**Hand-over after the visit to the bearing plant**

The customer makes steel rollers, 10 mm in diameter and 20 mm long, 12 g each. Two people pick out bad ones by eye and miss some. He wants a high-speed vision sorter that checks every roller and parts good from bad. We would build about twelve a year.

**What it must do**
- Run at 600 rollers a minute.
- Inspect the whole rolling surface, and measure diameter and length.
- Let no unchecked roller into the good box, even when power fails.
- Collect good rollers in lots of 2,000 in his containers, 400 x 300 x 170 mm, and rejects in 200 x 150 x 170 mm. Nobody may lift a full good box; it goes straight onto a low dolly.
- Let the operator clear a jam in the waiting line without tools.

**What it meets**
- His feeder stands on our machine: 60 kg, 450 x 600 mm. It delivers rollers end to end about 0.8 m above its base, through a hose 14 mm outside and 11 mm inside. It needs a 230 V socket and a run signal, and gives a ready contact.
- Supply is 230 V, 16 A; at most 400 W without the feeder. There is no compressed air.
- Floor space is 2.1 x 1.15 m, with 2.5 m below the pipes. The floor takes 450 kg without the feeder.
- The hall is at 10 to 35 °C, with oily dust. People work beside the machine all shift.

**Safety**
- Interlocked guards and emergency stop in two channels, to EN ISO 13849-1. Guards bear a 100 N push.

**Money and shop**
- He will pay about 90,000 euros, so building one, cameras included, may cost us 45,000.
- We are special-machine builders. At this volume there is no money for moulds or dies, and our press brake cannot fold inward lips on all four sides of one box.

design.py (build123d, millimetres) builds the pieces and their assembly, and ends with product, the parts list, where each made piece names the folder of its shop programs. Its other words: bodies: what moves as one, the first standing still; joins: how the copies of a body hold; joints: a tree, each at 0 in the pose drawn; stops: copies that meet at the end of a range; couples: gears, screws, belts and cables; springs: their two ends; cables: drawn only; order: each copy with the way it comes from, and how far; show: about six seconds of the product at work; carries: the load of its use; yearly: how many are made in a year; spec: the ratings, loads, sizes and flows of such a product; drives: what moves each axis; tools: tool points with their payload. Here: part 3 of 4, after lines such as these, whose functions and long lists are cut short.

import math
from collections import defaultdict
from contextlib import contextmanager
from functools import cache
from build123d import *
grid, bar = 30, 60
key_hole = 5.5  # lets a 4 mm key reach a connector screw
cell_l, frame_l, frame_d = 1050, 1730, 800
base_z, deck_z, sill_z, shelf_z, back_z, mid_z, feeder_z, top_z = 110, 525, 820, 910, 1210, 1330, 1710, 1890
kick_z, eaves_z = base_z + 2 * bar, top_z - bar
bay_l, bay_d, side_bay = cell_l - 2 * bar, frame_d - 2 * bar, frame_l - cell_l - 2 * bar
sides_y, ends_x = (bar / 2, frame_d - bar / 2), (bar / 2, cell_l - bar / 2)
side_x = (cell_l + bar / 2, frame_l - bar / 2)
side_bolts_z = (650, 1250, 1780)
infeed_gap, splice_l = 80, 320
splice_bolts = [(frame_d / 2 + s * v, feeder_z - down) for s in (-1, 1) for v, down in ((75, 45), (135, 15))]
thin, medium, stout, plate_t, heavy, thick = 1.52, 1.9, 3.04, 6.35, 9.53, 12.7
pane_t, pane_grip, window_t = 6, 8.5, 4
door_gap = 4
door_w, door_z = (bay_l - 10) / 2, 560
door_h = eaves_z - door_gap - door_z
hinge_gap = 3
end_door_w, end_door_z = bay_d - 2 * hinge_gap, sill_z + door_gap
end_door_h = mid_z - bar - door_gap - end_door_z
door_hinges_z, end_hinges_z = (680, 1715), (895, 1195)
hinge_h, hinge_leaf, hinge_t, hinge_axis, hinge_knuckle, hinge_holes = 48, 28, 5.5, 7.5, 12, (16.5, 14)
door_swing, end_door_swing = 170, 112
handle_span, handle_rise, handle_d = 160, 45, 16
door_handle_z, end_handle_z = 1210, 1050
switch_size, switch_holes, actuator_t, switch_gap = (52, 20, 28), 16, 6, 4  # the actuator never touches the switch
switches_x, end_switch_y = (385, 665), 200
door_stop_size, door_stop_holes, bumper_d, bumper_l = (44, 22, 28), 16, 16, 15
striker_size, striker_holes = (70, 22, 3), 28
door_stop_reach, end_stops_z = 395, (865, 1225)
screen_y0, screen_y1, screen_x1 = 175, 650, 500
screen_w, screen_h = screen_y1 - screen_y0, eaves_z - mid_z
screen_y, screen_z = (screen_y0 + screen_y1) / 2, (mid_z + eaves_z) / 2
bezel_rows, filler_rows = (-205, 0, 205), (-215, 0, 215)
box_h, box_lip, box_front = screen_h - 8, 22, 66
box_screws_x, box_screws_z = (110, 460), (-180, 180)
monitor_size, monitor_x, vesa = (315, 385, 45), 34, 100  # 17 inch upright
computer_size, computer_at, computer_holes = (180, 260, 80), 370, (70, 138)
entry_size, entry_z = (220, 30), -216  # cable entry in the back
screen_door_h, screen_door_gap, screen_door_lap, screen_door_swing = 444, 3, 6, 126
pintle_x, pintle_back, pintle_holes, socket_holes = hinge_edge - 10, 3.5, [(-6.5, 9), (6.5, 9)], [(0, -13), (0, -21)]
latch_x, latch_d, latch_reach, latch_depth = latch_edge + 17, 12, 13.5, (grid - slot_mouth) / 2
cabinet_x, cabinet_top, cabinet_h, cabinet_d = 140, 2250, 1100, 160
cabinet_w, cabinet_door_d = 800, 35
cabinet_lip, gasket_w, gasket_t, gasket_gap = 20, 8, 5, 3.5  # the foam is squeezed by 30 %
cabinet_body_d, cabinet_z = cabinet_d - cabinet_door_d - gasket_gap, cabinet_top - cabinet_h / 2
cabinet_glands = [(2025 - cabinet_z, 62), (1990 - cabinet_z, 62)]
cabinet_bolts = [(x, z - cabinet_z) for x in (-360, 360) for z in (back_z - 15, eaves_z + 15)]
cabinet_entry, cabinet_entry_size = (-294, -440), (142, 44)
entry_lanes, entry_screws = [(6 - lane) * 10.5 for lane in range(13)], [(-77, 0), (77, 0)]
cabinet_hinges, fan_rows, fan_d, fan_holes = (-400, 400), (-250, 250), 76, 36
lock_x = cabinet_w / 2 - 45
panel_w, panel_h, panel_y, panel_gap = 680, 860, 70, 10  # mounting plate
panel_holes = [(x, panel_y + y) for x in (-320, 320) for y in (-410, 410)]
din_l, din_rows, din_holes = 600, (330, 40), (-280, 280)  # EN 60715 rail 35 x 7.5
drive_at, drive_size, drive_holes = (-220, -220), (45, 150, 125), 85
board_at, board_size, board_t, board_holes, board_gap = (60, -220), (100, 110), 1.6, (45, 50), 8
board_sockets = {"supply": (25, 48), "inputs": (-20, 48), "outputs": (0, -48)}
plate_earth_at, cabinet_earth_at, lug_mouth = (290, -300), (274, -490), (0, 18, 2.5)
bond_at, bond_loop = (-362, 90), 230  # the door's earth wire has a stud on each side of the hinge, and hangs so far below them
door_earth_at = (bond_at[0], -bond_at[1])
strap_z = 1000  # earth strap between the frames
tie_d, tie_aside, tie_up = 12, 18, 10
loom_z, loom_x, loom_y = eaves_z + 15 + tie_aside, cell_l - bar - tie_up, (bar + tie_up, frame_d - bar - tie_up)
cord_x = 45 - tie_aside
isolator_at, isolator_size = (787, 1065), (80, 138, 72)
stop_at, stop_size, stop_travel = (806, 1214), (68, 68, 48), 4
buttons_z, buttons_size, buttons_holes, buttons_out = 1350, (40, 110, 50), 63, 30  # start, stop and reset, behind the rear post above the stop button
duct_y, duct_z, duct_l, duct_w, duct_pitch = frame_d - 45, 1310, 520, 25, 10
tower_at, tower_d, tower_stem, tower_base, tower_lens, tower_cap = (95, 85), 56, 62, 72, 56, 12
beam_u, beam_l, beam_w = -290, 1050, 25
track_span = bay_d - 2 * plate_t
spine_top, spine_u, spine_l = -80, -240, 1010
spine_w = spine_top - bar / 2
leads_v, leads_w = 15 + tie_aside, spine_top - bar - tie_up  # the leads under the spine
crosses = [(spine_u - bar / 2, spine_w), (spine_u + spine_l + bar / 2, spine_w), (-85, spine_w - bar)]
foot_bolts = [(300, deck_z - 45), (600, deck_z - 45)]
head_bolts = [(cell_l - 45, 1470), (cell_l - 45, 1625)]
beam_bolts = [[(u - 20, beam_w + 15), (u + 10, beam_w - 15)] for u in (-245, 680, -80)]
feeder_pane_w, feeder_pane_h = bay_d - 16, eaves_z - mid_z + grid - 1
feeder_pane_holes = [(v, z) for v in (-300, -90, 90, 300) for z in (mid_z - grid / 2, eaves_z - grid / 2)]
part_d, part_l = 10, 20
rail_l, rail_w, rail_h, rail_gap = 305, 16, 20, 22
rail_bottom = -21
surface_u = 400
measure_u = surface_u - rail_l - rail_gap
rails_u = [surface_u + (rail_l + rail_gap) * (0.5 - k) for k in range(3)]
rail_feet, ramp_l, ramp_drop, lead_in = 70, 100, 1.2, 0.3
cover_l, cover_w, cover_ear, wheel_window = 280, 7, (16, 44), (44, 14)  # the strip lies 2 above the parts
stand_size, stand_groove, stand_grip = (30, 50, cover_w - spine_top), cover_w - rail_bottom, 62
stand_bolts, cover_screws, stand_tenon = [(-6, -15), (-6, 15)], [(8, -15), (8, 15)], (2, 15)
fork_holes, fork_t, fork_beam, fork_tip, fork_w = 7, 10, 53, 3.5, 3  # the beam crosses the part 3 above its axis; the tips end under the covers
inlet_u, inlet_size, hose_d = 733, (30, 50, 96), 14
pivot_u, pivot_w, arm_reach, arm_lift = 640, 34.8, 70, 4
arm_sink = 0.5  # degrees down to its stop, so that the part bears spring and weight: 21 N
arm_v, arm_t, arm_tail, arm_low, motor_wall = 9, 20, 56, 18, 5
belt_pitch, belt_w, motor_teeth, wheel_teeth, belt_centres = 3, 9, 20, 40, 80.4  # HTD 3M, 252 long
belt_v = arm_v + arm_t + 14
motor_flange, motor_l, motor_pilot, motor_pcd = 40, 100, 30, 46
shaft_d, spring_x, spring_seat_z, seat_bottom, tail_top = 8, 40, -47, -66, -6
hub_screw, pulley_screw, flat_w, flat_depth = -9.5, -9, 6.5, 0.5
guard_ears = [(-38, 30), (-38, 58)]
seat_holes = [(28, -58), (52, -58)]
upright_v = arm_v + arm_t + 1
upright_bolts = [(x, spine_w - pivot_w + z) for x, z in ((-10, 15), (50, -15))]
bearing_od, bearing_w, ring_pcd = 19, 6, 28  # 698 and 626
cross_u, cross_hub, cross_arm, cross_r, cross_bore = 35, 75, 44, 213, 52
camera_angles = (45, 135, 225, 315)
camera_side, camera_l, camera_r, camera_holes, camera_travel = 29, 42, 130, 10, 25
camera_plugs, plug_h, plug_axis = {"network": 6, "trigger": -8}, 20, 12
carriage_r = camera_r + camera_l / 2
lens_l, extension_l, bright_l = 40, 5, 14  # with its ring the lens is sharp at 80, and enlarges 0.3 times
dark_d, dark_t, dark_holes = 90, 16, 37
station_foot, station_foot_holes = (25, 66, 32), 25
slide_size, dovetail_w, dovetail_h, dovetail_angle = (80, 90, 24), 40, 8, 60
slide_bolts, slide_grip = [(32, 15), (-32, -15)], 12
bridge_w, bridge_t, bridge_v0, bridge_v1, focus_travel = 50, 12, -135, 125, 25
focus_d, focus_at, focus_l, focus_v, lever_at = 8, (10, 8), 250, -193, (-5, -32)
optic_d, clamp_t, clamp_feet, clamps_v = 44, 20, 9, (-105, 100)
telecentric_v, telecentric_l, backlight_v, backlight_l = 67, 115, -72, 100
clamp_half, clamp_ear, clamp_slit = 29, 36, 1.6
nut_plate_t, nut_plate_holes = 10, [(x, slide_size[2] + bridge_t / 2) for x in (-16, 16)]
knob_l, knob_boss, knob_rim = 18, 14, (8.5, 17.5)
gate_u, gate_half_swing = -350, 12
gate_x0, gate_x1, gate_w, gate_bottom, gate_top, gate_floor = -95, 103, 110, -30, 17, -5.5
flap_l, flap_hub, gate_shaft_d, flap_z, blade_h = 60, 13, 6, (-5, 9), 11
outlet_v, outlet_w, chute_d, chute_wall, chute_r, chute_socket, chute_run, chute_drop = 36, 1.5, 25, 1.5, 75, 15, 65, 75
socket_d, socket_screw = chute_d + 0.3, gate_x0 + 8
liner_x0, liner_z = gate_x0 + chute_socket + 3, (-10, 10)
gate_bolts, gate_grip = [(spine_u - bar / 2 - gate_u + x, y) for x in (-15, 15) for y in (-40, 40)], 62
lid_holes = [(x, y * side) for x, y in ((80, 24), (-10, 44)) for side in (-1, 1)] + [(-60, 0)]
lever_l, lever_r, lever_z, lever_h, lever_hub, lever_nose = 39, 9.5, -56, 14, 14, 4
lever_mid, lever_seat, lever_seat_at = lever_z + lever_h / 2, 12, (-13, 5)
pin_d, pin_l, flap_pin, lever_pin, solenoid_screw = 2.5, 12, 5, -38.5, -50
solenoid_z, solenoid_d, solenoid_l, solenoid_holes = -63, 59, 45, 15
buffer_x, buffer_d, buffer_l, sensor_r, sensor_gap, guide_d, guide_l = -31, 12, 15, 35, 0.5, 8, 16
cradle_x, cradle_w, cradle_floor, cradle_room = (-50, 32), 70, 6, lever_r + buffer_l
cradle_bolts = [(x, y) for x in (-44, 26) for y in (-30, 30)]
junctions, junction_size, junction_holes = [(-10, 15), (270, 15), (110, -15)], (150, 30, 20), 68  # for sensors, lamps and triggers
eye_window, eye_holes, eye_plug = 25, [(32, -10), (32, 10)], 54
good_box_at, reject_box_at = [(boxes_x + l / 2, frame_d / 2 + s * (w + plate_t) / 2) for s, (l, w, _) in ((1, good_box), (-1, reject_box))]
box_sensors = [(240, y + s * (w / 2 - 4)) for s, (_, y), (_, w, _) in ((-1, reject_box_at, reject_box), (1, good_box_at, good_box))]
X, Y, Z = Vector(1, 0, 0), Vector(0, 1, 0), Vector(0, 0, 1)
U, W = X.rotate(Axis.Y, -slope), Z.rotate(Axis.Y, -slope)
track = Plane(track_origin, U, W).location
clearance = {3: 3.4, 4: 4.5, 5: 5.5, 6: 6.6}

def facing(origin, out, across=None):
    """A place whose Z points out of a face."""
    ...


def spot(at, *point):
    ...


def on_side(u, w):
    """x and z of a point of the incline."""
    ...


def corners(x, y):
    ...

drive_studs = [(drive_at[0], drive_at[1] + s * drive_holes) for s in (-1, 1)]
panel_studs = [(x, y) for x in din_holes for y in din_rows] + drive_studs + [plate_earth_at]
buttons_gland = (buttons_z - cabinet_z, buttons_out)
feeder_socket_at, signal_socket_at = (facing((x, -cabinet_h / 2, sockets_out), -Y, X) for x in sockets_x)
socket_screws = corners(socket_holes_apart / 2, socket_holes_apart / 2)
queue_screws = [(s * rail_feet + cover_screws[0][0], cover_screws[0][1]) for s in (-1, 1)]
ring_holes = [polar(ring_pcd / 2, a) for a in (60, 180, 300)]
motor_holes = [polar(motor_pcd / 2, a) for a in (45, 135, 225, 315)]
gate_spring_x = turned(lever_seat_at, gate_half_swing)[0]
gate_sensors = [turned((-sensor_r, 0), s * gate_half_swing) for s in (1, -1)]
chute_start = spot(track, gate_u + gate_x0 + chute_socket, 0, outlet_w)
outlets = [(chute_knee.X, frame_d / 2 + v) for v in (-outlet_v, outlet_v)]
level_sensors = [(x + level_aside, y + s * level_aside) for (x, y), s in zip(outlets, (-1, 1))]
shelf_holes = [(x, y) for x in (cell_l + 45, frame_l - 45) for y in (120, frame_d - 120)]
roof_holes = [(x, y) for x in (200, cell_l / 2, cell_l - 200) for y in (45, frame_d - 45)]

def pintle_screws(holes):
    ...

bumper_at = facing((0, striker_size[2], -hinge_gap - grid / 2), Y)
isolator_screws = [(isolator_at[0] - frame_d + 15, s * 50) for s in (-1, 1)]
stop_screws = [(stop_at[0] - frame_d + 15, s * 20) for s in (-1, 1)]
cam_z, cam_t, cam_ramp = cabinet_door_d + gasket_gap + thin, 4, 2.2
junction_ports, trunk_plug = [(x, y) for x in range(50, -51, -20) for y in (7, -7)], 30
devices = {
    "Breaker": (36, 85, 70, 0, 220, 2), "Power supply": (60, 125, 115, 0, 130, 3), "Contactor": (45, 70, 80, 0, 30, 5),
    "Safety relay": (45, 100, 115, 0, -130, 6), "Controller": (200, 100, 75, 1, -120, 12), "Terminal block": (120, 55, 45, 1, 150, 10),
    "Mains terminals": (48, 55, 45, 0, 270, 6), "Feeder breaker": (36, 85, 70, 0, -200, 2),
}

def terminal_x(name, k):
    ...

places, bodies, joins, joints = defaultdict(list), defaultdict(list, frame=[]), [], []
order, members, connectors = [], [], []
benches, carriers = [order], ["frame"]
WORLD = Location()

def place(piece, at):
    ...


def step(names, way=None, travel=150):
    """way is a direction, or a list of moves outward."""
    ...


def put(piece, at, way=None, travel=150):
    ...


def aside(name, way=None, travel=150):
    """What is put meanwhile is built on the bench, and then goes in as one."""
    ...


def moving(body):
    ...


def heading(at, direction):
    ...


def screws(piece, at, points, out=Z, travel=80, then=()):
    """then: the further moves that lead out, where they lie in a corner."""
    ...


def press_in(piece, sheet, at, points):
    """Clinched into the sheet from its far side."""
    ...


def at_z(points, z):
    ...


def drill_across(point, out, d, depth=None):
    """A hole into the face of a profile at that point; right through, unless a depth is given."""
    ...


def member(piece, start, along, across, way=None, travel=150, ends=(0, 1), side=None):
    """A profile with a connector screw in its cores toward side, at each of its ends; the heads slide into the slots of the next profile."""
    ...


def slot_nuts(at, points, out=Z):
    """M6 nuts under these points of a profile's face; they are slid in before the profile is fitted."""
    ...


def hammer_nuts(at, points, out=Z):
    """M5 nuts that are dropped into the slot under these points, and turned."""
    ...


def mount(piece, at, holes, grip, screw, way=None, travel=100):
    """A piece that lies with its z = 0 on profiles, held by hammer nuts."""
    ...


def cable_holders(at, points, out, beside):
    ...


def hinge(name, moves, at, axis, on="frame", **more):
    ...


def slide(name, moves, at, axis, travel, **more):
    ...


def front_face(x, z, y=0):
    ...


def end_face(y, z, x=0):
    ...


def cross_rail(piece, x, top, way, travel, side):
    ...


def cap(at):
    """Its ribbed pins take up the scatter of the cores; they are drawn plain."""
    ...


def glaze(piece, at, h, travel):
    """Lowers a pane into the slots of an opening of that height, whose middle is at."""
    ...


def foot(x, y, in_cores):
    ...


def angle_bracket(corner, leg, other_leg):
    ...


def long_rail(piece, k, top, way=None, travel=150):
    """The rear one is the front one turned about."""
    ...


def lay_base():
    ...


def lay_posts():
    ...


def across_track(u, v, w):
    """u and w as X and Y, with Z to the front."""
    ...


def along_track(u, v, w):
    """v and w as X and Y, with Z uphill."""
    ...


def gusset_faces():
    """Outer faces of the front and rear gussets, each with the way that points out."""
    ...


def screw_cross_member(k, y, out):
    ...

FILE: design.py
def lay_incline():
    member("Spine", spot(track, spine_u, 0, spine_w), U, Y, side=W)
    for (u, w), piece in zip(crosses, ("Track cross member", "Track cross member", "Track prop")):
        way = -W if piece == "Track prop" else Y
        member(piece, spot(track, u, -track_span / 2, w), Y, U, way, track_span / 2 + 50, ends=())
    props = [(u, v, spine_w - bar / 2) for u, v in ((crosses[2][0] - 15, 15), (crosses[2][0] + 15, -15))]
    slot_nuts(track, props, -Z)
    for point in props:
        drill_across(spot(track, *point), W, clearance[6])
    screws("Washer", track, [(u, v, w - bar) for u, v, w in props], -Z, 20)
    screws("Cap screw M6x70", track, [(u, v, w - bar - 1.6) for u, v, w in props], -Z, 100)
    for y, out in gusset_faces():
        inner = y - out.Y * plate_t
        for piece in ("Foot gusset", "Head gusset", "Hanger"):
            put(piece, front_face(0, 0, max(y, inner)), out, 40)
        screw_cross_member(0, y, out)
        screw_cross_member(2, y, out)
        member("Beam", spot(track, beam_u, inner - out.Y * bar / 2 - frame_d / 2, beam_w), U, Y, W, 100, ends=())
        points = [on_side(*pair) for pairs in beam_bolts for pair in pairs]
        slot_nuts(WORLD, [(x, inner, z) for x, z in points], out)
        screws("Button screw M6x14", WORLD, [(x, y, z) for x, z in points], out, 40)


def on_spine(screw, points, grip):
    slot_nuts(track, at_z(points, spine_top))
    screws(screw, track, at_z(points, spine_top + grip), travel=110)


cross_at = along_track(surface_u + cross_u, 0, 0)
carriages_at = [cross_at * Rot(0, 0, angle) * Pos(carriage_r, 0) for angle in camera_angles]
cameras_at = [at * facing((-camera_l / 2, 0, -cross_u), X, Z) for at in carriages_at]
trigger_fork_at = cross_at * facing((0, fork_w + fork_beam, heavy + fork_t), -Z, X)  # hangs over the track, just ahead of the gap


def lay_surface_station():
    foot_u = surface_u + cross_u + heavy + station_foot[0] / 2
    with aside("surface station", W, 300):
        put("Camera cross", cross_at)
        put("Station foot", track * Pos(foot_u, 0, spine_top), U, 40)
        screws("Cap screw M5x20", cross_at, [(s * station_foot_holes, spine_top + station_foot[2] / 2, 0) for s in (-1, 1)], -Z, 40)
        holes = [(-dark_holes, 0), (dark_holes, 0)]
        put("Dark field light", cross_at * Rot(180, 0, 0), -U, 40)
        screws("Light spacer", cross_at, at_z(holes, -dark_t), -Z, 40)
        put("Dark field light", cross_at * Pos(0, 0, -2 * cross_u) * Rot(0, 0, 90), -U, 40)
        screws("Cap screw M4x70", cross_at, at_z(holes, heavy), travel=90)
        for k, (carriage, camera) in enumerate(zip(carriages_at, cameras_at), 1):
            radial = heading(carriage, X)
            with moving(f"camera {k}"):
                with aside(f"camera {k}", -U, 100):
                    put("Camera carriage", carriage)
                    put("Camera", camera, -U, 40)
                    screws("Cap screw M3x12", carriage, [(0, s * camera_holes, camera_side / 2 + 8 - cross_u) for s in (-1, 1)], travel=40)
                    for piece, z in (("Extension ring", 0), ("Lens", -extension_l), ("Bright field light", -extension_l - lens_l)):
                        put(piece, camera * Pos(0, 0, z), -radial, 30)
                thumb = screws("Thumb screw", carriage, [(0, 0, heavy)], travel=30)[0]
            slide(f"camera {k}", f"camera {k}", carriage.position, radial, [-camera_travel, camera_travel], holds_by=[thumb, "Camera cross-1"])
    on_spine("Cap screw M6x40", [(foot_u, -15), (foot_u, 15)], station_foot[2])
    put("Light barrier", trigger_fork_at, U, 30)
    screws("Cap screw M4x16", trigger_fork_at, [(s * fork_holes, 0, 0) for s in (-1, 1)], -Z, 40)


slide_at = track * Pos(measure_u, 0, spine_top)
gauge_camera_at = track * facing((measure_u, telecentric_v + telecentric_l, 0), Y, -Z)  # the sensor's long side lies along the track
backlight_at = track * facing((measure_u, backlight_v, 0), -Y, X)


def lay_measuring_station():
    with aside("measuring station", W, 300):
        put("Slide base", slide_at)
        with moving("bridge"):
            with aside("bridge", -Y, 190):
                put("Bridge", slide_at)
                for v in clamps_v:
                    put("Optic clamp", across_track(measure_u, v, 0), W, 40)
                    screws("Cap screw M5x25", slide_at, [(s * clamp_feet, v, slide_size[2] - dovetail_h + 6) for s in (-1, 1)], -Z, 50)
            optics = [put("Backlight", backlight_at, -Y, 60), put("Telecentric lens", gauge_camera_at, [Y * 48, W * 100])]
            put("Camera", gauge_camera_at, [Y * 10, W * 100])
            for k, v in enumerate(clamps_v):
                screws("Cap screw M5x40", across_track(measure_u, v, 0), [(clamp_half, clamp_half, 0)], Y, 60)
                joins.append([optics[k], f"Optic clamp-{k + 1}", "clamp"])
            plate = slide_at * facing((0, bridge_v0, 0), -Y, X)
            axis = slide_at * facing((focus_at[0], 0, focus_at[1]), -Y, X)
            collar = slide_size[1] / 2 + 0.05
            with aside("focus screw", -Y, 120):
                put("Nut plate", plate)
                with moving("focus screw"):
                    put("Focus screw", axis * Pos(0, 0, -focus_v), -Y, focus_l)
                    put("Jam nut", axis * Pos(0, 0, -focus_v - knob_l - 4), -Y, 30)
                    put("Focus knob", axis * Pos(0, 0, -focus_v - knob_l), -Y, 30)
                    put("Collar nut", axis * Pos(0, 0, collar + 1.6), Y, 130)
                    put("Thrust washer", axis * Pos(0, 0, collar), Y, 130)
            screws("Cap screw M4x16", plate, at_z(nut_plate_holes, nut_plate_t), travel=60)
        with moving("focus screw"):
            screws("Thrust washer", axis, [(0, 0, -collar)], -Z, 100)
            screws("Collar nut", axis, [(0, 0, -collar - 1.6)], -Z, 100)
        put("Clamp lever", slide_at * Pos(*lever_at, slide_size[2] + bridge_t), W, 60)
    on_spine("Cap screw M6x20", [(measure_u + u, v) for u, v in slide_bolts], slide_grip)
    slide("focus", "bridge", slide_at.position, Y, [-focus_travel, focus_travel], holds_by=["Clamp lever-1", "Bridge-1"])
    hinge("focus screw", "focus screw", axis.position, Y)


stands_u = [u + s * rail_feet for u in rails_u for s in (1, -1)]
# Light barriers on the stands' lower faces: at the inlet, and ahead of the measuring station and the gate. The first has its plug to the front.
forks_u = [stands_u[k] - (stand_size[0] + fork_t) / 2 for k in (0, 3, 5)]
barriers_at = [track * facing((u - s * fork_t / 2, 0, fork_w - fork_beam), X * s, Y * s) for u, s in zip(forks_u, (-1, 1, 1))]
inlet_at = track * Pos(inlet_u, 0, spine_top)


def lay_rails():
    for k, (u, back) in enumerate(zip(rails_u, (U * 50, U * -25, U * -1))):
        feet = stands_u[2 * k:2 * k + 2]
        on_stands = lambda points: [(foot_u + x, y) for foot_u in feet for x, y in points]
        with aside(f"rail {k + 1}", [back, W * 300]):
            put("V rail", track * Pos(u, 0, rail_bottom))
            step([place("Rail stand", track * Pos(foot_u, 0, spine_top)) for foot_u in feet], -W, 40)
            screws("Cap screw M5x60", track, [(foot_u, 0, spine_top + 6) for foot_u in feet], -Z)
            put("Light barrier", barriers_at[k], -W, 80)
            screws("Cap screw M4x20", track, [(forks_u[k] - fork_t / 2, s * fork_holes, fork_w - fork_beam) for s in (-1, 1)], -X, 40)
            if k:
                put("Rail cover", track * Pos(u, 0, cover_w), W, 30)
                screws("Button screw M4x12", track, at_z(on_stands(cover_screws), cover_w + window_t), travel=30)
        on_spine("Cap screw M6x70", on_stands(stand_bolts), stand_grip)
    with aside("inlet", W, 120):
        put("Inlet block", inlet_at)
        screws("Hose fitting", inlet_at, [(inlet_size[0] / 2, 0, -spine_top)], X, 30)
    on_spine("Cap screw M6x70", [(inlet_u + x, y) for x, y in stand_bolts], stand_grip)


def bearings(kind, at, outer_body, inner_body):
    """Two bearings and their spacers in a bore that runs in along Z, behind a screwed ring."""
    out = -heading(at, Z)
    for z in (2 * bearing_w, bearing_w, 0):
        here = at * Pos(0, 0, z)
        outer, inner = ("Bearing spacer", f"{kind} shaft spacer") if z == bearing_w else (f"{kind} bearing outer", f"{kind} bearing inner")
        with moving(outer_body):
            names = [place(outer, here)]
        with moving(inner_body):
            step(names + [place(inner, here)], out, 40)
    with moving(outer_body):
        put("Bearing ring", at * Pos(0, 0, -thin), out, 20)
        screws("Button screw M3x8", at, at_z(ring_holes, -thin), -Z, 20)


arm_at = across_track(pivot_u, arm_v + arm_t, pivot_w)
motor_at = arm_at * Pos(-arm_reach, belt_centres, motor_wall)
wheel_u = pivot_u - arm_reach
wheel_at = track * facing((wheel_u, 0, pivot_w), Y, X)
seat_at = across_track(pivot_u, upright_v, pivot_w)


def lay_metering():
    upright = seat_at * Pos(0, 0, -thick)
    with aside("metering unit", [Y * 1, W * 250]):
        put("Metering upright", upright)
        put("Spring seat", seat_at, -Y, 40)
        screws("Cap screw M5x20", upright, at_z(seat_holes, 0), -Z, 40)
        put("Arm spring", seat_at * facing((spring_x, spring_seat_z - 1, arm_t / 2 + 1), Y), W, 50)
        with moving("arm"), aside("arm", W, 120):
            put("Metering arm", arm_at)
            joins.append([put("Pivot bush", seat_at, Y, 40), "Metering arm-1", "press"])
            bearings("Wheel", arm_at * Pos(-arm_reach, 0), "arm", "wheel")
            with moving("wheel"):
                put("Wheel shaft", wheel_at, -Y, 70)
                with aside("wheel", -Y, 40):
                    joins.append([put("Wheel hub", wheel_at), put("Tyre", wheel_at, Y, 30), "glue"])
                screws("Set screw M4x6", wheel_at, [(9.5, 0, hub_screw)], X, 20)
                put("Wheel pulley", wheel_at * Pos(0, 0, belt_v), Y, 40)
                screws("Set screw M3x4", wheel_at, [(7.5, 0, belt_v + pulley_screw)], X, 20)
            motor = place("Servo motor", motor_at)
            with moving("rotor"):
                step([motor, place("Servo shaft", motor_at)], -Y, 60)
            screws("Button screw M4x12", motor_at, at_z(motor_holes, -motor_wall), -Z, 30)
            with moving("rotor"):
                pulley_at = track * facing((wheel_u, belt_v, pivot_w + belt_centres), Y, X)
                put("Motor pulley", pulley_at, Y, 40)
                screws("Set screw M3x4", pulley_at, [(7.5, 0, pulley_screw)], X, 20)
            benches[-1].append({"put": [place("Timing belt", across_track(wheel_u, belt_v, pivot_w))], "in_place": "wound"})
            put("Belt guard", arm_at, Y, 40)
            screws("Button screw M4x8", arm_at, at_z(guard_ears, -3), -Z, 40)
        put("Pivot sleeve", seat_at, -Y, 40)
        screws("Cap screw M6x35", seat_at, [(0, 0, arm_t + 3)], travel=50)
        stop = tail_top + (spring_x + 5) * math.tan(math.radians(arm_sink))
        screws("Small washer", arm_at, [(spring_x, stop, arm_t / 2)], Y, 20)
        screws("Cap screw M5x70", arm_at, [(spring_x, stop + 1, arm_t / 2)], Y, 90)
        screws("Nut", arm_at, [(spring_x, seat_bottom, arm_t / 2)], -Y, 20)
    slot_nuts(seat_at, at_z(upright_bolts, 0), -Z)
    screws("Button screw M6x20", upright, at_z(upright_bolts, 0), -Z, 40)
    cover = track * Pos(rails_u[0], 0, cover_w)
    put("Queue cover", cover, [Y * -120, W * 400])
    screws("Cover screw", cover, at_z(queue_screws, window_t), travel=20)
    hinge("metering arm", "arm", arm_at.position, Y, range=[-arm_sink, arm_lift])
    hinge("metering wheel", "wheel", wheel_at.position, Y, on="arm")
    hinge("servo rotor", "rotor", motor_at.position, Y, on="arm")


gate_at = track * Pos(gate_u, 0, 0)
flap_at = gate_at * Rot(0, 0, gate_half_swing)
solenoid_at = gate_at * Pos(0, 0, solenoid_z)
gate_spring_at = gate_at * facing((gate_spring_x, cradle_room, lever_mid), -Y)


def cross_pin(z, hub):
    joins.append([screws("Spring pin", flap_at, [(0, 0, z)], Y, 30)[0], hub, "press"])


def lay_gate():
    screws("Gate pillar", gate_at, at_z(gate_bolts, spine_top), travel=100)
    with aside("gate", W, 250):
        put("Gate housing", gate_at)
        bearings("Gate", gate_at * Pos(0, 0, gate_bottom), "frame", "flap")
        put("Gate liner", gate_at, W, 40)
        with moving("flap"):
            with aside("flap", W, 90):
                put("Gate shaft", flap_at * Rot(0, 0, 90))
                cross_pin(flap_pin, put("Flap", flap_at, W, 30))
            cross_pin(lever_pin, put("Gate lever", flap_at, -W, 40))
        put("Gate lid", gate_at * Pos(0, 0, liner_z[1]), W, 30)
        screws("Button screw M4x30", gate_at, at_z(lid_holes, liner_z[1] + window_t), travel=50)
        with aside("solenoid", -W, 50):
            cradle = put("Solenoid cradle", gate_at)
            step([place("Gate sensor", gate_at * Pos(x, y, lever_z - sensor_gap)) for x, y in gate_sensors], -W, 30)
            screws("Sensor nut", solenoid_at, at_z(gate_sensors, 0), -Z, 40)
            solenoid = place("Gate solenoid", solenoid_at)
            with moving("flap"):
                step([solenoid, place("Solenoid shaft", solenoid_at * Rot(0, 0, gate_half_swing))], -W, 40)
            screws("Button screw M4x12", solenoid_at, [(0, s * solenoid_holes, cradle_floor) for s in (-1, 1)], travel=40)
            for s in (-1, 1):
                screws("Buffer", gate_at, [(buffer_x, s * cradle_room, lever_mid)], Y * -s, 11, [W * 40])
            put("Gate spring", gate_spring_at, W, 30)
            joins.append([put("Spring guide", gate_spring_at * Pos(0, 0, cradle_room - cradle_w / 2), Y, 30), cradle, "press"])
        screws("Cap screw M4x40", solenoid_at, at_z(cradle_bolts, 0), -Z, 60)
        with moving("flap"):
            screws("Set screw M4x6", flap_at, [(gate_shaft_d / 2 - flat_depth + 6, 0, solenoid_screw)], X, 30)
        for s in (-1, 1):
            put("Chute", Pos(chute_start + Y * s * outlet_v), -U, 30)
            screws("Set screw M4x6", gate_at, [(socket_screw, s * (outlet_v + chute_d / 2 + 6), outlet_w)], Y * s, 20)
    on_spine("Cap screw M6x70", [(gate_u + x, y) for x, y in gate_bolts], gate_grip)
    hinge("gate", "flap", gate_at.position, -W, range=[0, 2 * gate_half_swing])


junctions_at = [track * facing((u, bar / 2, spine_w + w), Y, X) for u, w in junctions]

def lay_module():
    with aside("incline", Z, 1500):
        lay_incline()
        lay_measuring_station()
        lay_surface_station()
        lay_rails()
        lay_metering()
        lay_gate()
        for at in junctions_at:
            mount("Junction box", at, [(-junction_holes, 0), (junction_holes, 0)], 5, "Button screw M5x12")
        cable_holders(track, [(u, 15, spine_top - bar) for u in (60, 200, 320, 440)], -Z, Y)
    for y, out in gusset_faces():
        slot_nuts(WORLD, [(x, y, z) for x, z in foot_bolts + head_bolts], -out)
        for bolts, way_out in ((foot_bolts, [Z * -150, out * 300]), (head_bolts, [out * -90, Z * 500])):
            screws("Button screw M6x14", WORLD, [(x, y - out.Y * plate_t, z) for x, z in bolts], -out, 40, way_out)
    member("End sill", (cell_l - grid / 2, bar, eaves_z - grid / 2), Y, X, Z, 60)
    mount("Feeder pane", facing((cell_l, frame_d / 2, 0), X, Y), feeder_pane_holes, pane_t, "Button screw M5x12", Z, feeder_pane_h + 20)


# ---------------------------------------------------------------- screen box, top rails and roof

floor_at = Pos(0, screen_y, screen_z - box_h / 2 - thin)
computer_place = floor_at * Pos(computer_at, 0, thin)


def lay_screen_box():
    back = facing((monitor_x + monitor_size[2], screen_y, screen_z), X, Y)
    with aside("screen box", Z, screen_h + 160):
        cross_rail("Screen rail", ends_x[0], mid_z, None, 0, -Z)
        sides = [facing((0, y + s * thin, screen_z), Y * -s, X) for y, s in ((screen_y0, -1), (screen_y1, 1))]
        for at, y, way in zip(sides, (screen_y0 + grid / 2, screen_y1 - grid / 2), (-Y, Y)):
            member("Batten", (grid / 2, y, mid_z), Z, X, way, 180)
            holes = [(grid / 2, z) for z in box_screws_z]
            hammer_nuts(at, at_z(holes, thin), -Z)
            put("Screen side", at, way, 40)
            screws("Button screw M5x10", at, at_z(holes, 0), -Z, 30)
            if at is sides[0]:
                with aside("monitor", Y, 100):
                    put("Monitor bracket", back)
                    put("Monitor", back * Pos(0, 0, -monitor_size[2]), -X, 40)
                    screws("Button screw M4x10", back, at_z(corners(vesa / 2, vesa / 2), medium), travel=50)
            screws("Tapping screw", at, [(monitor_x + monitor_size[2] + 20, z, 0) for z in (-40, 40)], -Z, 30)
        rims = [(x, s * (screen_w / 2 + thin - 13)) for x in box_screws_x for s in (-1, 1)]
        put("Screen floor", floor_at, -Z, 40)
        screws("Tapping screw", floor_at, at_z(rims, 0), -Z, 30)
        press_in("Small stud", "Screen floor-1", computer_place, at_z(corners(*computer_holes), -thin))
        put("Computer", computer_place, Z, 520)
        screws("Lock nut", computer_place, at_z(corners(*computer_holes), 3), travel=120)
        lid = floor_at * Pos(0, 0, box_h + thin)
        put("Screen lid", lid, Z, 30)
        screws("Tapping screw", lid, at_z(rims, thin), travel=30)
        rear = facing((screen_x1, screen_y, screen_z), X, Y)
        put("Screen back", rear, X, 30)
        joins.append([put("Cable bush", rear * Pos(0, entry_z), X, 20), "Screen back-1", "snap"])
        screws("Tapping screw", rear, at_z(corners(screen_w / 2 + thin - 13, box_screws_z[1]), thin), travel=30)
        for y, way in ((bar + grid / 2, -Y), (frame_d - bar - grid / 2, Y)):
            member("Batten", (grid / 2, y, mid_z), Z, X, way, 60)
        cross_rail("Screen rail", ends_x[0], top_z, Y, bay_d + 30, X)
    lay_screen_door()
    holes = [(grid / 2, z) for z in filler_rows]
    for piece, y, inward in (("Front filler", bar, Y), ("Rear filler", frame_d - bar, -Y)):
        at = facing((0, y, screen_z), -X, inward)
        mount(piece, at, holes, medium, "Button screw M5x10")


def lay_screen_door():
    bezel = end_face(screen_y, screen_z)
    latch = bezel * Pos(latch_x, 0)
    holes = [(s * (screen_w - grid) / 2, z) for s in (-1, 1) for z in bezel_rows]
    hammer_nuts(bezel, at_z(holes, 0))
    with aside("bezel", [Y * -2.8, X * -40]):
        put("Bezel", bezel)
        with moving("screen door"), aside("screen door", -X, 40):
            # The window lies on adhesive tape, drawn without its thickness
            joins.append([put("Screen door", bezel), put("Window", bezel * Pos(0, 0, -window_t), X, 30), "glue"])
            housing = place("Latch housing", latch)
            with moving("latch"):
                step([housing, place("Latch cam", latch)], X, 40)
            screws("Latch nut", latch, [(0, 0, stout)], travel=40)
        for s in (-1, 1):
            at = bezel * facing((pintle_x, s * screen_door_h / 2, -pintle_back), Y * s, -Z)
            pintle = place("Pintle", at)
            with moving("screen door"):
                step([pintle, place("Pintle socket", at)], X, 30)
        screws("Button screw M3x8", bezel, at_z(pintle_screws(pintle_holes), stout), travel=30)
        with moving("screen door"):
            screws("Button screw M3x8", bezel, at_z(pintle_screws(socket_holes), stout), travel=30)
    screws("Button screw M5x12", bezel, at_z(holes, stout), travel=30)
    hinge("screen door", "screen door", at.position, Z, range=[0, screen_door_swing], after={"latch": 90}, holds_by=["Latch cam-1", "Batten-2"])
    hinge("latch", "latch", latch.position, X, on="screen door", range=[0, 90], holds_by=["Latch cam-1", "Latch housing-1"])


tower_place = Pos(*tower_at, top_z + medium)


def lay_top():
    for k in (0, 1):
        long_rail("Top rail", k, top_z, X, cell_l + 20)
    cross_rail("Cross rail", ends_x[1], top_z, X, 100, -X)
    for y in sides_y:
        cap(end_face(y, top_z - bar / 2))
    slot = eaves_z + 15
    cable_holders(WORLD, [(x, bar, slot) for x in (250, 620, 800, 930)], Y, Z)
    cable_holders(WORLD, [(cell_l - bar, y, slot) for y in (200, 600)], -X, Z)
    cable_holders(WORLD, [(920, frame_d - bar, slot)], -Y, Z)
    cable_holders(WORLD, [(bar, 45, screen_z)], X, Y)
    roof = Pos(0, 0, top_z)
    hammer_nuts(roof, at_z(roof_holes, 0))
    with aside("roof", Z, 60):
        put("Roof", roof)
        heights = (0, tower_stem, tower_stem + tower_base, tower_stem + tower_base + tower_lens)
        step([place(f"Tower {part}", tower_place * Pos(0, 0, z)) for part, z in zip(("stem", "base", "lens", "cap"), heights)], Z, 40)
        screws("Tower nut", roof, [(*tower_at, 0)], -Z, 30)
    screws("Button screw M5x10", roof, at_z(roof_holes, medium), travel=30)


# ---------------------------------------------------------------- side frame

def lay_splice():
    x, z = cell_l + bar, feeder_z - bar / 2
    member("Splice rail", (x - grid / 2, (frame_d - splice_l) / 2, z), Y, -X, -X, 60, ends=())
    bolts = [(x, *point) for point in splice_bolts]
    slot_nuts(WORLD, bolts, -X)
    for point in bolts:
        drill_across(Vector(point), X, clearance[6])
    screws("Washer", Pos(-grid, 0), bolts, -X, 20)
    screws("Cap screw M6x40", Pos(-grid - 1.6, 0), bolts, -X, 60)
    for side in (-Y, Y):
        cap(facing((x + bar / 2, (frame_d + side.Y * infeed_gap) / 2, z), -side, X))


def lay_side_frame():
    near, far = side_x
    with aside("side frame", X, 300):
        member("Shelf end rail", (far, 0, shelf_z - bar), Y, -X, ends=())
        for y, out in zip(sides_y, (-Y, Y)):
            member("Double side rail", (cell_l + bar, y, shelf_z - bar), X, Y, out, 100)
            member("Upper side post", (far, y, shelf_z), Z, X, out, 100, ends=(0,), side=X)
            member("Side leg", (far, y, base_z), Z, X, -Z, 100, ends=())
            member("Double side rail", (cell_l + bar, y, base_z + bar), X, Y, -Z, 160)
            angle_bracket((far - bar / 2, y + out.Y * 15, shelf_z - 2 * bar), -X, -Z)
            angle_bracket((far + 15, y - out.Y * bar / 2, shelf_z - 2 * bar), -out, -Z)
            member("Feeder rail", (cell_l + 2 * bar, y, feeder_z - bar / 2), X, Y, Z, 280, side=Z)
        for y, inward in ((0, Y), (frame_d, -Y)):
            member("Feeder cross rail", (near + bar, y, feeder_z - bar / 2), inward, Z.cross(inward), -inward, frame_d / 2, ends=())
        cross_rail("Cross rail", far, kick_z, -Z, 160, Z)
        cross_rail("Cross rail", far, feeder_z, Z, 280, -Z)
        cross_rail("Cross rail", far, top_z, Z, 100, -Z)
        for y in sides_y:
            member("Side rail", (cell_l + bar, y, top_z - bar / 2), X, Y, Z, 100, side=Z)
        for y in sides_y:
            member("Side post", (near, y, base_z), Z, X, Z, top_z, ends=())
        cross_rail("Cross rail", near, kick_z, -Z, 160, Z)
        cross_rail("Shelf cross rail", near, shelf_z, Z, 1150, None)
        cross_rail("Cross rail", near, top_z, Z, 100, -Z)
        lay_splice()
        for y, out in zip(sides_y, (-Y, Y)):
            for z, way in ((eaves_z, -Z), (feeder_z, Z), (feeder_z - bar, -Z)):
                angle_bracket((far - bar / 2, y + out.Y * 15, z), -X, way)
            angle_bracket((near + bar / 2, y - out.Y * 15, feeder_z - bar), X, -Z)
            cap(facing((near + bar, y + out.Y * bar / 2, feeder_z - bar / 2), out, X))
            for x in side_x:
                foot(x, y, True)
        mount("Shelf", Pos(0, 0, shelf_z), shelf_holes, plate_t, "Button screw M5x12")
    bolts = [(cell_l, y, z) for y in (15, frame_d - 15) for z in side_bolts_z]
    slot_nuts(WORLD, bolts, X)
    for point in bolts:
        drill_across(Vector(point), -X, clearance[6])
    screws("Washer", Pos(bar, 0), bolts, X, 20)
    screws("Cap screw M6x70", Pos(bar + 1.6, 0), bolts, X, 90)
    for y, out in gusset_faces():
        screw_cross_member(1, y, out)


# ---------------------------------------------------------------- cabinet

cabinet_at = facing((cabinet_x + cabinet_w / 2, frame_d, cabinet_z), Y, -X)
panel_at = cabinet_at * Pos(0, 0, panel_gap + stout)
board_place = panel_at * Pos(*board_at, board_gap + 2 - stout)
cabinet_door_at = cabinet_at * Pos(0, 0, cabinet_d) * Rot(180, 0, 0)
entry_place = cabinet_at * Pos(*cabinet_entry, thin)
earth_points = {
    "plate": panel_at * Pos(*plate_earth_at), "cabinet": cabinet_at * Pos(*cabinet_earth_at, thin), "door": cabinet_door_at * Pos(*door_earth_at, thin),
    "bond": cabinet_at * Pos(*bond_at, thin) * Rot(0, 0, 180),
    "frame": front_face(spot(entry_place, entry_lanes[-1], 0, 0).X, back_z - 15, frame_d - grid),
    "cell post": facing((cell_l - 15, frame_d, strap_z), Y, -X), "side post": facing((cell_l + 15, frame_d, strap_z), Y, -X),
}
lugs_at = {name: at * Pos(0, 0, 0.6) for name, at in earth_points.items()}
hinge_screws = [(s * hinge_holes[0], k * hinge_holes[1]) for s in (-1, 1) for k in (-1, 1)]
cabinet_hinges_at = [cabinet_at * facing((-cabinet_w / 2, y, cabinet_body_d + gasket_gap / 2), -X, Z) for y in cabinet_hinges]


def device_at(name, copy=0):
    w, _, _, row, x, _ = devices[name]
    return panel_at * Pos(x - copy * (w + 5), din_rows[row])


def earth(name, on_profile=False):
    """A lug on a serrated washer that bites through the coat, under a nut on a stud or a screw in a slot."""
    at = earth_points[name]
    if on_profile:
        hammer_nuts(at, [(0, 0, 0)])
    screws("Lock washer", at, [(0, 0, 0)], travel=20)
    put("Earth lug", lugs_at[name], heading(at, Z), 20)
    screws("Button screw M5x8" if on_profile else "Nut", lugs_at[name], [(0, 0, 0.8)], travel=30)


def lip_strips(pan_name, at, depth):
    for s in (-1, 1):
        strip = at * facing((0, s * (cabinet_h / 2 - thin), depth - 2 * thin), Y * -s, Z)
        joins.append([put("Lip strip", strip, heading(at, Z), 40), pan_name, "weld"])  # spot welds


def hinge_nuts(pan_name, points):
    for at in cabinet_hinges_at:
        joins.extend([name, pan_name, "press"] for name in screws("Clinch nut", at, at_z(points, -thin), -Z, 30))


def hang(door, at, screw):
    """One hinge: both leaves, and two screws in each."""
    fixed = place("Fixed leaf", at)
    with moving(door):
        step([fixed, place("Door leaf", at)], heading(at, Z), 40)
        screws(screw, at, at_z(hinge_screws[2:], hinge_t), travel=30)
    screws(screw, at, at_z(hinge_screws[:2], hinge_t), travel=30)


def lay_cabinet():
    with aside("cabinet", Y, 100):
        put("Cabinet", cabinet_at)
        lip_strips("Cabinet-1", cabinet_at, cabinet_body_d)
        hinge_nuts("Cabinet-1", hinge_screws[:2])
        press_in("Plate standoff", "Cabinet-1", cabinet_at, at_z(panel_holes, 0))
        press_in("Stud", "Cabinet-1", cabinet_at, at_z([cabinet_earth_at, bond_at], 0))
        earth("cabinet")
        earth("bond")
        put("Cable entry", entry_place, Y, 140)
        screws("Tapping screw", entry_place, at_z(entry_screws, 3), travel=140)
        screws("Gland", cabinet_at, [(cabinet_w / 2, y, z) for y, z in cabinet_glands + [buttons_gland]], X, 30)
        screws("Gland nut", cabinet_at, [(cabinet_w / 2 - thin, y, z) for y, z in cabinet_glands + [buttons_gland]], -X, 30)
        put("Feeder socket", cabinet_at * feeder_socket_at, -Z, 50)
        screws("Tapping screw", cabinet_at * feeder_socket_at, at_z(socket_screws, 3), travel=30)
        put("Signal socket", cabinet_at * signal_socket_at, -Z, 30)
        screws("Socket nut", cabinet_at * signal_socket_at, [(0, 0, -thin)], -Z, 30)
        for piece, y in zip(("Filter fan", "Exit filter"), fan_rows):
            at = cabinet_at * facing((-cabinet_w / 2, y, cabinet_body_d / 2), -X, Z)
            put(piece, at, X, 60)
            screws("Button screw M4x10", at, [(s * fan_holes, s * fan_holes, -thin) for s in (-1, 1)], -Z, 60, [Y * 150])
    slot_nuts(cabinet_at, at_z(cabinet_bolts, 0))
    screws("Button screw M6x10", cabinet_at, at_z(cabinet_bolts, thin), travel=160)
    with aside("mounting plate", Y, 200):
        put("Mounting plate", panel_at * Pos(0, 0, -stout))
        press_in("Board standoff", "Mounting plate-1", board_place, at_z(corners(*board_holes), -board_gap - 2))
        press_in("Stud", "Mounting plate-1", panel_at, at_z(panel_studs, -stout))
        put("Strobe board", board_place, Y, 30)
        screws("Button screw M3x8", board_place, at_z(corners(*board_holes), board_t), travel=30)
        for y in din_rows:
            put("Din rail", panel_at * Pos(0, y), Y, 30)
            screws("Nut", panel_at, [(x, y, 1) for x in din_holes], travel=30)
        for name, copy in (("Feeder breaker", 0), ("Safety relay", 0), ("Contactor", 1), ("Contactor", 0), ("Power supply", 0), ("Breaker", 0), ("Mains terminals", 0), ("Controller", 0), ("Terminal block", 0)):
            joins.append([put(name, device_at(name, copy), -X, din_l), f"Din rail-{devices[name][3] + 1}", "clamp"])
        put("Servo drive", panel_at * Pos(*drive_at), Y, 30)
        screws("Nut", panel_at, at_z(drive_studs, 2), travel=150)
        earth("plate")
    screws("Button screw M6x12", panel_at, at_z(panel_holes, 0), travel=30)
    with moving("cabinet door"), aside("cabinet door", [X * 20, Y * 100]):
        put("Cabinet door", cabinet_door_at)
        lip_strips("Cabinet door-1", cabinet_door_at, cabinet_door_d)
        hinge_nuts("Cabinet door-1", hinge_screws[2:])
        press_in("Stud", "Cabinet door-1", cabinet_door_at, [(*door_earth_at, 0)])
        earth("door")
        joins.append([put("Gasket", cabinet_door_at * Pos(0, 0, cabinet_door_d), -Y, 20), "Cabinet door-1", "glue"])
        lock = cabinet_door_at * Pos(lock_x, 0)
        housing = place("Lock housing", lock)
        with moving("lock"):
            step([housing, place("Lock spindle", lock)], Y, 60)
        screws("Lock ring", lock, [(0, 0, thin)], travel=60)
        with moving("lock"):
            put("Lock cam", lock, -Y, 20)
            screws("Small washer", lock, [(0, 0, cam_z + cam_t)], travel=20)
            screws("Button screw M5x10", lock, [(0, 0, cam_z + cam_t + 1)], travel=20)
    for at in cabinet_hinges_at:
        hang("cabinet door", at, "Button screw M5x10")
    hinge("cabinet door", "cabinet door", spot(at, 0, 0, hinge_axis), -heading(at, Y), range=[0, door_swing], after={"lock": 90}, holds_by=["Lock cam-1", "Cabinet-1"])
    hinge("lock", "lock", lock.position, Y, on="cabinet door", range=[0, 90], holds_by=["Lock spindle-1", "Lock housing-1"])
    for name in ("frame", "cell post", "side post"):
        earth(name, on_profile=True)


# ---------------------------------------------------------------- doors and outside fittings

switches_at, door_stops = [], []


def behind_door(point, into, out):
    """On the profile that borders a door's opening at that point of the frame's face: Z runs into the profile, Y into the cell."""
    return facing(Vector(point) - out * grid, into, into.cross(out))


def door_stop(at):
    holes = [(s * door_stop_holes, grid / 2) for s in (-1, 1)]
    hammer_nuts(at, at_z(holes, 0), -Z)
    names = [place("Door stop", at), place("Door buffer", at * bumper_at)]
    step(names, -heading(at, Z), 40)
    screws("Button screw M5x35", at, at_z(holes, -door_stop_size[2]), -Z, 50)
    return names[1]


def lay_door(name, post, toward, out, size, pieces, hinges_z, handle_z, switch_reach, swing, edges):
    """post: the foot of the door's opening at its hinge post, on the frame's face; toward: the way to its handle.
    edges: for each stop a point on the opening's edge, the way into the profile there, and the door's gap to it."""
    stops_at = [behind_door(point, into, out) for point, into, _ in edges]
    buffers = [door_stop(at) for at in stops_at]
    w, h = size
    hinge_stile, handle_stile, rail, glass = pieces
    corner = Vector(post) + toward * hinge_gap - out * grid / 2
    middle = Z * h / 2
    top = Vector(post) + toward * switch_reach - out * grid + Z * (h + door_gap)
    with moving(name), aside(name, out, 150):
        member(hinge_stile, corner + toward * grid / 2, Z, out, ends=())
        member(handle_stile, corner + toward * (w - grid / 2), Z, out, out, ends=())
        member(rail, corner + toward * grid + Z * grid / 2, toward, out, -Z, 60)
        glaze(glass, facing(corner + toward * w / 2 + middle - out * pane_t / 2, out, toward), h - bar, h + 30)
        member(rail, corner + toward * grid + Z * (h - grid / 2), toward, out, Z, 60)
        handle = facing(corner + toward * (w - grid / 2) + Z * (handle_z - corner.Z) + out * grid / 2, out, toward)
        put("Bow handle", handle, out, 40)
        for s in (-1, 1):
            drill_across(spot(handle, 0, s * handle_span / 2, 0), out, clearance[5])
        screws("Button screw M5x35", handle, [(0, s * handle_span / 2, -grid) for s in (-1, 1)], -Z, 50)
        mount("Switch actuator", facing(top - Z * (door_gap + grid / 2), -out, toward), [(-switch_holes, 0), (switch_holes, 0)], 3, "Button screw M5x10")
        strikers = [mount("Striker", at * facing((0, 0, -gap - grid / 2), Y, X), [(-striker_holes, 0), (striker_holes, 0)], striker_size[2], "Button screw M5x10")
                    for at, (*_, gap) in zip(stops_at, edges)]
    for z in hinges_z:
        at = facing(Vector(post[0], post[1], z) + toward * hinge_gap / 2, out, toward)
        hammer_nuts(at, at_z(hinge_screws, 0))
        hang(name, at, "Button screw M5x12")
    hinge(name, name, spot(at, 0, 0, hinge_axis), -heading(at, Y), range=[0, swing], holds_by=[strikers[0], buffers[0]])
    door_stops.extend({"joint": name, "at": 0, "between": pair} for pair in zip(strikers, buffers))
    joints_of_doors.append(name)


joints_of_doors = []
doors = [
    ("left door", (bar, 0, door_z), X, -Y, switches_x[0] - bar),
    ("right door", (cell_l - bar, 0, door_z), -X, -Y, cell_l - bar - switches_x[1]),
    ("end door", (0, frame_d - bar, end_door_z), -Y, -X, frame_d - bar - end_switch_y),
]
isolator_place, stop_place = end_face(*isolator_at), end_face(*stop_at)
buttons_place = facing((bar - grid / 2, frame_d, buttons_z), Y, X)
plug_place = facing((420, frame_d + 70, 18.5), -X, Y)
part_run = wheel_u - rails_u[2] + rail_l / 2 - part_l


def lay_doors():
    for name, post, toward, out, reach in doors:
        end = name == "end door"
        top = (end_door_z + end_door_h if end else door_z + door_h) + door_gap
        at = behind_door(Vector(post[0], post[1], top) + toward * reach, Z, out)
        switches_at.append(at)
        holes = [(s * switch_holes, grid / 2) for s in (-1, 1)]
        hammer_nuts(at, at_z(holes, 0), -Z)
        put("Door switch", at, -Z, 40)
        screws("Button screw M5x35", at, at_z(holes, -switch_size[2]), -Z, 50)
        if end:
            edges = [((0, bar, z), toward, hinge_gap) for z in end_stops_z]
            lay_door(name, post, toward, out, (end_door_w, end_door_h), ("End hinge stile", "End handle stile", "End door rail", "End door pane"), end_hinges_z, end_handle_z, reach, end_door_swing, edges)
        else:
            x = post[0] + toward.X * door_stop_reach
            edges = [((x, 0, top), Z, door_gap), ((x, 0, deck_z + grid), -Z, door_z - deck_z - grid)]
            lay_door(name, post, toward, out, (door_w, door_h), ("Hinge stile", "Handle stile", "Door rail", "Door pane"), door_hinges_z, door_handle_z, reach, door_swing, edges)


def lay_fittings():
    mount("Cable duct", end_face(duct_y, duct_z + duct_l / 2), [(0, s * (duct_l / 2 - 40)) for s in (-1, 1)], 1.5, "Button screw M5x10")
    mount("Isolator base", isolator_place, isolator_screws, 3, "Button screw M5x10")
    lid = [place("Isolator lid", isolator_place), place("Isolator dial", isolator_place)]
    with moving("main switch"):
        step(lid + [place("Isolator knob", isolator_place)], -X, 40)
    hinge("main switch", "main switch", isolator_place.position, -X, range=[0, 90], holds_by=["Isolator knob-1", "Isolator dial-1"])
    mount("Stop base", stop_place, stop_screws, 3, "Button screw M5x10")
    lid = [place("Stop lid", stop_place)]
    with moving("stop button"):
        step(lid + [place("Stop button", stop_place)], -X, 40)
    slide("stop button", "stop button", stop_place.position, X, [0, stop_travel], holds_by=["Stop button-1", "Stop lid-1"])
    mount("Control box", buttons_place, [(0, -buttons_holes), (0, buttons_holes)], 3, "Button screw M5x10")
    for piece, (x, y), way in (("Good box", good_box_at, Y), ("Reject box", reject_box_at, -Y)):
        joins.append([put(piece, Pos(x, y, kick_z + stout), way, 450), "Box tray-1", "rests"])
    cable_holders(WORLD, [(45, frame_d, z) for z in (300, 700)], Y, -X)
    put("Mains plug", plug_place, Z, 50)
    for k in range(3):
        with moving("frame" if k else "part"):
            name = put("Roller", along_track(wheel_u + (k - 0.5) * part_l, 0, 0), U, inlet_u + 80 - wheel_u - k * part_l)
        if k:
            joins.append([name, "V rail-1", "rests"])
    slide("part", "part", spot(track, wheel_u, 0, 0), -U, [0, part_run], holds_by=["Tyre-1", "Roller-1"], lifts_off=True, comes_out=True)


lay_base()
lay_posts()
lay_module()
lay_screen_box()
lay_top()
lay_side_frame()
lay_cabinet()
lay_doors()
lay_fittings()
for point, out in connectors:
    drill_across(point, out, key_hole)
for host in members:
    host["steps"][1:1] = [{"put": [name], "from": way, "travel": 20 - reach} for reach, name, way in sorted(host.get("nuts", []), key=lambda nut: nut[0])]


# ---------------------------------------------------------------- cables

GREY, BLUE, VIOLET, ORANGE, EARTH = "#b4b5b2 plastic", "#3a5fa8 plastic", "#4d3f78 plastic", "#d9731f plastic", "#9fbf2e plastic"


def cable(d, *points, on="frame", finish="black rubber"):
    """A cable through these corners, each rounded to over three diameters; it starts on that body."""
    points = [Vector(point) for point in points]
    ways = [(b - a).normalized() for a, b in zip(points, points[1:])]
    through = [[on, points[0], ways[0]]]
    for corner, before, after in zip(points[1:], ways, ways[1:]):
        reach = 3.4 * d * math.tan(math.radians(before.get_angle(after)) / 2)
        through += [["frame", corner - before * reach, before], ["frame", corner + after * reach, after]]
    if on != "frame":
        through[1][0] = through[2][0] = on
    return {"d": d, "finish": finish, "through": through + [["frame", points[-1], ways[-1]]]}


def spots(at, *points):
    return [spot(at, *point) for point in points]


def terminal(name, k, side=-1, copy=0):
    """The mouth of a terminal, about the mounting plate; side 1 is the upper row."""
    _, h, depth, *_ = devices[name]
    return tuple(spot(panel_at.inverse() * device_at(name, copy), terminal_x(name, k), side * h / 2, depth / 2))


def drive_socket(depth, side=-1):
    return drive_at[0], drive_at[1] + side * drive_size[1] / 2, depth


def board_socket(name):
    return tuple(spot(panel_at.inverse() * board_place, *board_sockets[name], board_t + 3))


def socket_back(at, x, depth):
    return tuple(spot(panel_at.inverse() * cabinet_at * at, x, 0, -depth))


def entry(lane):
    return spot(cabinet_at, cabinet_entry[0] + entry_lanes[lane], cabinet_entry[1], 0)


def into_cabinet(lane, y, end):
    """From that y in the cell through a lane of the entry, and along the cabinet's floor up to a terminal."""
    across, low, _ = spot(panel_at.inverse(), *entry(lane))
    level, depth = low + 35 + 7 * (12 - lane), max(end[2], 22)
    return [entry(lane) + Y * (y - frame_d), *spots(panel_at, (across, low, depth), (across, level, depth), (end[0], level, end[2]), end)]


def link(start, end, *levels, finish=BLUE):
    """Panel wiring between two terminals: along one level, or along two with an upright at an x between them."""
    turns = [(start[0], levels[0], start[2])]
    if len(levels) == 3:
        turns += [(levels[1], levels[0], start[2]), (levels[1], levels[2], end[2])]
    return cable(4, *spots(panel_at, start, *turns, (end[0], levels[-1], end[2]), end), finish=finish)


def port(box, k, out):
    return spots(junctions_at[box], *[(*junction_ports[k], junction_size[2] + 8 + z) for z in (out, 0)])


def lead(box, k, *points, on="frame"):
    """Three cores, from a sensor, a lamp, a camera's trigger or the solenoid to its socket in a junction box."""
    return cable(3.5, *points, *port(box, k, 42 - 2 * k), on=on)


def barrier_lead(at):
    return spots(at, (34, 4, fork_t / 2), (56, 4, fork_t / 2))


def under_spine(aside, *stations):
    return [(u, leads_v + aside, leads_w) for u in stations]


def riser(x, y, z):
    """From the deck up to the spine's side."""
    return (x, y, z), (x, y, 820)


def sensor_leads():
    top, floor, high = deck_z + plate_t + 44, deck_z + plate_t + fork_t / 2, deck_z + 80
    inlet, gauge, gate = (barrier_lead(at) for at in barriers_at)
    return [
        lead(0, 1, *inlet, *spots(track, (540, -56, -90), (540, -56, leads_w), *under_spine(2, 540, 30), (10, 96, -140))),
        lead(0, 3, *barrier_lead(trigger_fork_at), *spots(track, (500, 60, 30), (500, 60, leads_w), *under_spine(-2, 470, 20), (-5, 90, -140))),
        lead(0, 0, *gauge, *spots(track, (146, 100, -60))),
        lead(0, 10, *gate, *spots(track, (-140, 78, -70))),
        *[lead(0, k, *spots(track, (gate_u + x, y, lever_z - sensor_gap - 28), (gate_u + x, y, w), (-200, 60 + y, w), (-150, 100 + y, -115)))
          for k, (x, y), w in zip((9, 11), gate_sensors, (-154, -160))],
        *[lead(0, k, (x + eye_plug, y, floor), (up, y, floor), *riser(up, 480, floor)) for k, (x, y), up in zip((5, 7), outlets, (490, 480))],
        *[lead(0, k, (x, y, top), (x, y, high + k), *riser(470 - 3 * k, 512 - 2 * k, high + k)) for k, (x, y) in zip((4, 6, 2, 8), level_sensors + box_sensors)],
    ]


def lamp_leads():
    rims = [spots(camera, *[(x, 0, -extension_l - lens_l - bright_l / 2) for x in (-25, -50)]) for camera in cameras_at]
    ways = [[(350, 100, 55), (350, 100, -50)], [(350, -55, 90), (345, 106, 90), (345, 106, -50)],
            [(350, -55, -168), (350, 100, -168)], [(350, 92, -62)]]
    return [
        *[lead(1, k, *rim, *spots(track, *way), on=f"camera {n}") for n, (k, rim, way) in enumerate(zip((3, 5, 2, 1), rims, ways), 1)],
        *[lead(1, k, *spots(track, (u, dark_d / 2, 0), (u, v, 0), (335, v, -20)))
          for k, u, v in ((7, surface_u + cross_u - dark_t / 2, 118), (9, surface_u - cross_u + dark_t / 2, 112))],
        lead(1, 8, *spots(backlight_at, (0, 0, backlight_l), (0, 0, backlight_l + 40)), *spots(track, (140, -212, -30), (140, -180, -170), (140, 84, -170)), on="bridge"),
        lead(1, 10, *spots(track, (gate_u, solenoid_d / 2, -85), (gate_u, 70, -85), (gate_u, 70, -168), (-200, 80, -168), (-160, 80, -210), (-30, 80, -210), (20, 60, -170), (190, 70, -162))),
    ]


def computer_socket(k, out=80):
    return spots(computer_place, *[(computer_size[0] / 2 + 3 + x, (k - 3.5) * 24, 30) for x in (out, 0)])


def camera_plug(at, name, out):
    return spots(at, *[(-camera_side / 2 - x, camera_plugs[name], camera_l + plug_axis) for x in (0, out)])


def camera_cables():
    runs = []
    for n, (at, k) in enumerate(zip(cameras_at, (2, 1, 0, 3)), 1):
        plug = camera_plug(at, "network", 55)
        u, v, w = spot(track.inverse(), *plug[1])
        round_the_station = spots(track, (u, 1.4 * v, w + 40), (u, 1.4 * v, 150)) if w < 0 else []
        runs.append(cable(5, *plug, *round_the_station, *computer_socket(k), on=f"camera {n}", finish=VIOLET))
    return runs + [cable(5, *camera_plug(gauge_camera_at, "network", 75), spot(track, 220, 200, 160), *computer_socket(4), on="bridge", finish=VIOLET)]


def trigger_leads():
    ways = [[(290, 140, 60), (290, 140, -125)], [(280, 150, 110), (280, 150, -118)], [(300, -90, -185), (260, 110, -185)], [(290, 110, -146)]]
    runs = [lead(2, k, *camera_plug(at, "trigger", 70), *spots(track, *way), on=f"camera {n}") for n, (at, k, way) in enumerate(zip(cameras_at, (0, 2, 3, 1), ways), 1)]
    return runs + [lead(2, 6, *camera_plug(gauge_camera_at, "trigger", 60), *spots(track, (110, 170, 74), (110, 170, -118)), on="bridge")]


def in_loom(lane, end, x, *start):
    """Joins the loom on the front top rail at x, runs round the cell in it, and down the back pane to the entry."""
    inward, up = corners(2.4, 2.4)[lane]
    front, rear, side, z = loom_y[0] + inward, loom_y[1] - inward, loom_x - inward, loom_z + up
    down, back = entry(lane).X, frame_d - 43
    return cable(4.5, *start, (x, front, z), (side, front, z), (side, rear, z), (down, rear, z), (down, rear, z - 60), (down, back, z - 120),
                 *into_cabinet(lane, back, end), finish=GREY)


def guard_cables():
    runs = []
    for k, at in enumerate(switches_at):
        plug = spots(at, *[(0, actuator_t + switch_gap + switch_size[1] + y, -switch_size[2] / 2) for y in (14, 40)])
        x, y, z = plug[1]
        if k < 2:
            x, way = x + 90, [(x + 40, y, z)]
        else:  # the end door's goes up the front post
            x, way = bar + tie_up, [(bar + tie_up, 45 + tie_aside, up) for up in (z, eaves_z - 60)]
        runs.append(in_loom(k, terminal("Terminal block", 4 + k), x, *plug, *way))
    return runs + [in_loom(3, terminal("Controller", 11), tower_at[0] + 50, (*tower_at, top_z + medium + tower_stem), (*tower_at, loom_z + 2.4))]


def field_cables():
    runs = []
    for lane, k, end, finish in ((4, 7, terminal("Terminal block", 8), BLUE), (5, 6, terminal("Controller", 8), VIOLET)):
        plug = computer_socket(k, 60 + 10 * lane)[::-1]
        runs.append(cable(5, *plug, (plug[1].X, 650, plug[1].Z), *into_cabinet(lane, 650, end), finish=finish))
    for at, lane, end in zip(junctions_at, (6, 7, 10), (terminal("Controller", 5), board_socket("outputs"), terminal("Controller", 6))):
        x = -junction_size[0] / 2 - trunk_plug
        plug = spots(at, (x, 0, junction_size[2] / 2), (x - 25, 0, junction_size[2] / 2), (x - 25, 0, 130 + 10 * lane))
        runs.append(cable(6, *plug, *into_cabinet(lane, plug[2].Y, end), finish=GREY))
    for lane, z, depth, finish in ((8, 30, 55, ORANGE), (9, motor_l - 14, 95, VIOLET)):
        plug, y = spots(motor_at, (0, 30, z), (0, 80, z)), 520 + 10 * lane
        runs.append(cable(6, *plug, (plug[1].X, y, plug[1].Z), *into_cabinet(lane, y, drive_socket(depth)), on="arm", finish=finish))
    back, front, z = monitor_x + monitor_size[2], computer_at - computer_size[0] / 2, computer_place.position.Z + 30
    runs += [cable(d, (back, y, 1440), (back + 70, y, 1440), (front - 70, y, z), (front, y, z)) for d, y in ((6, screen_y), (5, screen_y - 30))]  # video; touch and supply
    gland, end = spot(buttons_place, buttons_size[0] - grid / 2 + 12, 0, buttons_out), terminal("Terminal block", 9)
    _, y, z = spot(panel_at.inverse(), *gland)
    return runs + [cable(6, gland, *spots(panel_at, (345, y, z), (310, y, 45), (end[0], y, 45), (end[0], -60, 45), (end[0], -20, end[2]), end), finish=GREY)]


def supply_cables():
    """Up the rear post to the main switch; from there and from the stop button through the duct to the glands."""
    x = -isolator_size[2] / 4
    feed, out, stop = spot(isolator_place, 10, -17, -x), spot(isolator_place, 25, 17, -x), spot(stop_place, 21, 8, stop_size[2] / 4)
    upper, lower = (spots(cabinet_at, (cabinet_w / 2 + 75, y, z), (cabinet_w / 2 - 60, y, z)) for y, z in cabinet_glands)
    mains, relay = terminal("Mains terminals", 2, 1), terminal("Safety relay", 0)
    behind = frame_d + tie_up
    return [
        cable(8, *spots(plug_place, (0, 0, 60), (0, 0, 110)), (150, behind + 30, 4.5), (cord_x, behind, 4.5), (cord_x, behind, 760), (x, behind, 840), (x, feed.Y, 930), feed),
        cable(8, out, (x, out.Y, duct_z - 58), (-9, duct_y - 4, duct_z - 15), (-9, duct_y - 4, top_z + 20), *lower,
              *spots(panel_at, (340, 440, mains[2]), (mains[0], 440, mains[2]), mains)),
        cable(6, stop, (stop.X, stop.Y, duct_z - 37), (x, duct_y + 5, duct_z - 8), (x, duct_y + 5, top_z + 55), *upper,
              *spots(panel_at, (320, 190, 90), (relay[0], 190, 90), (relay[0], 240, relay[2]), relay), finish=GREY),
    ]
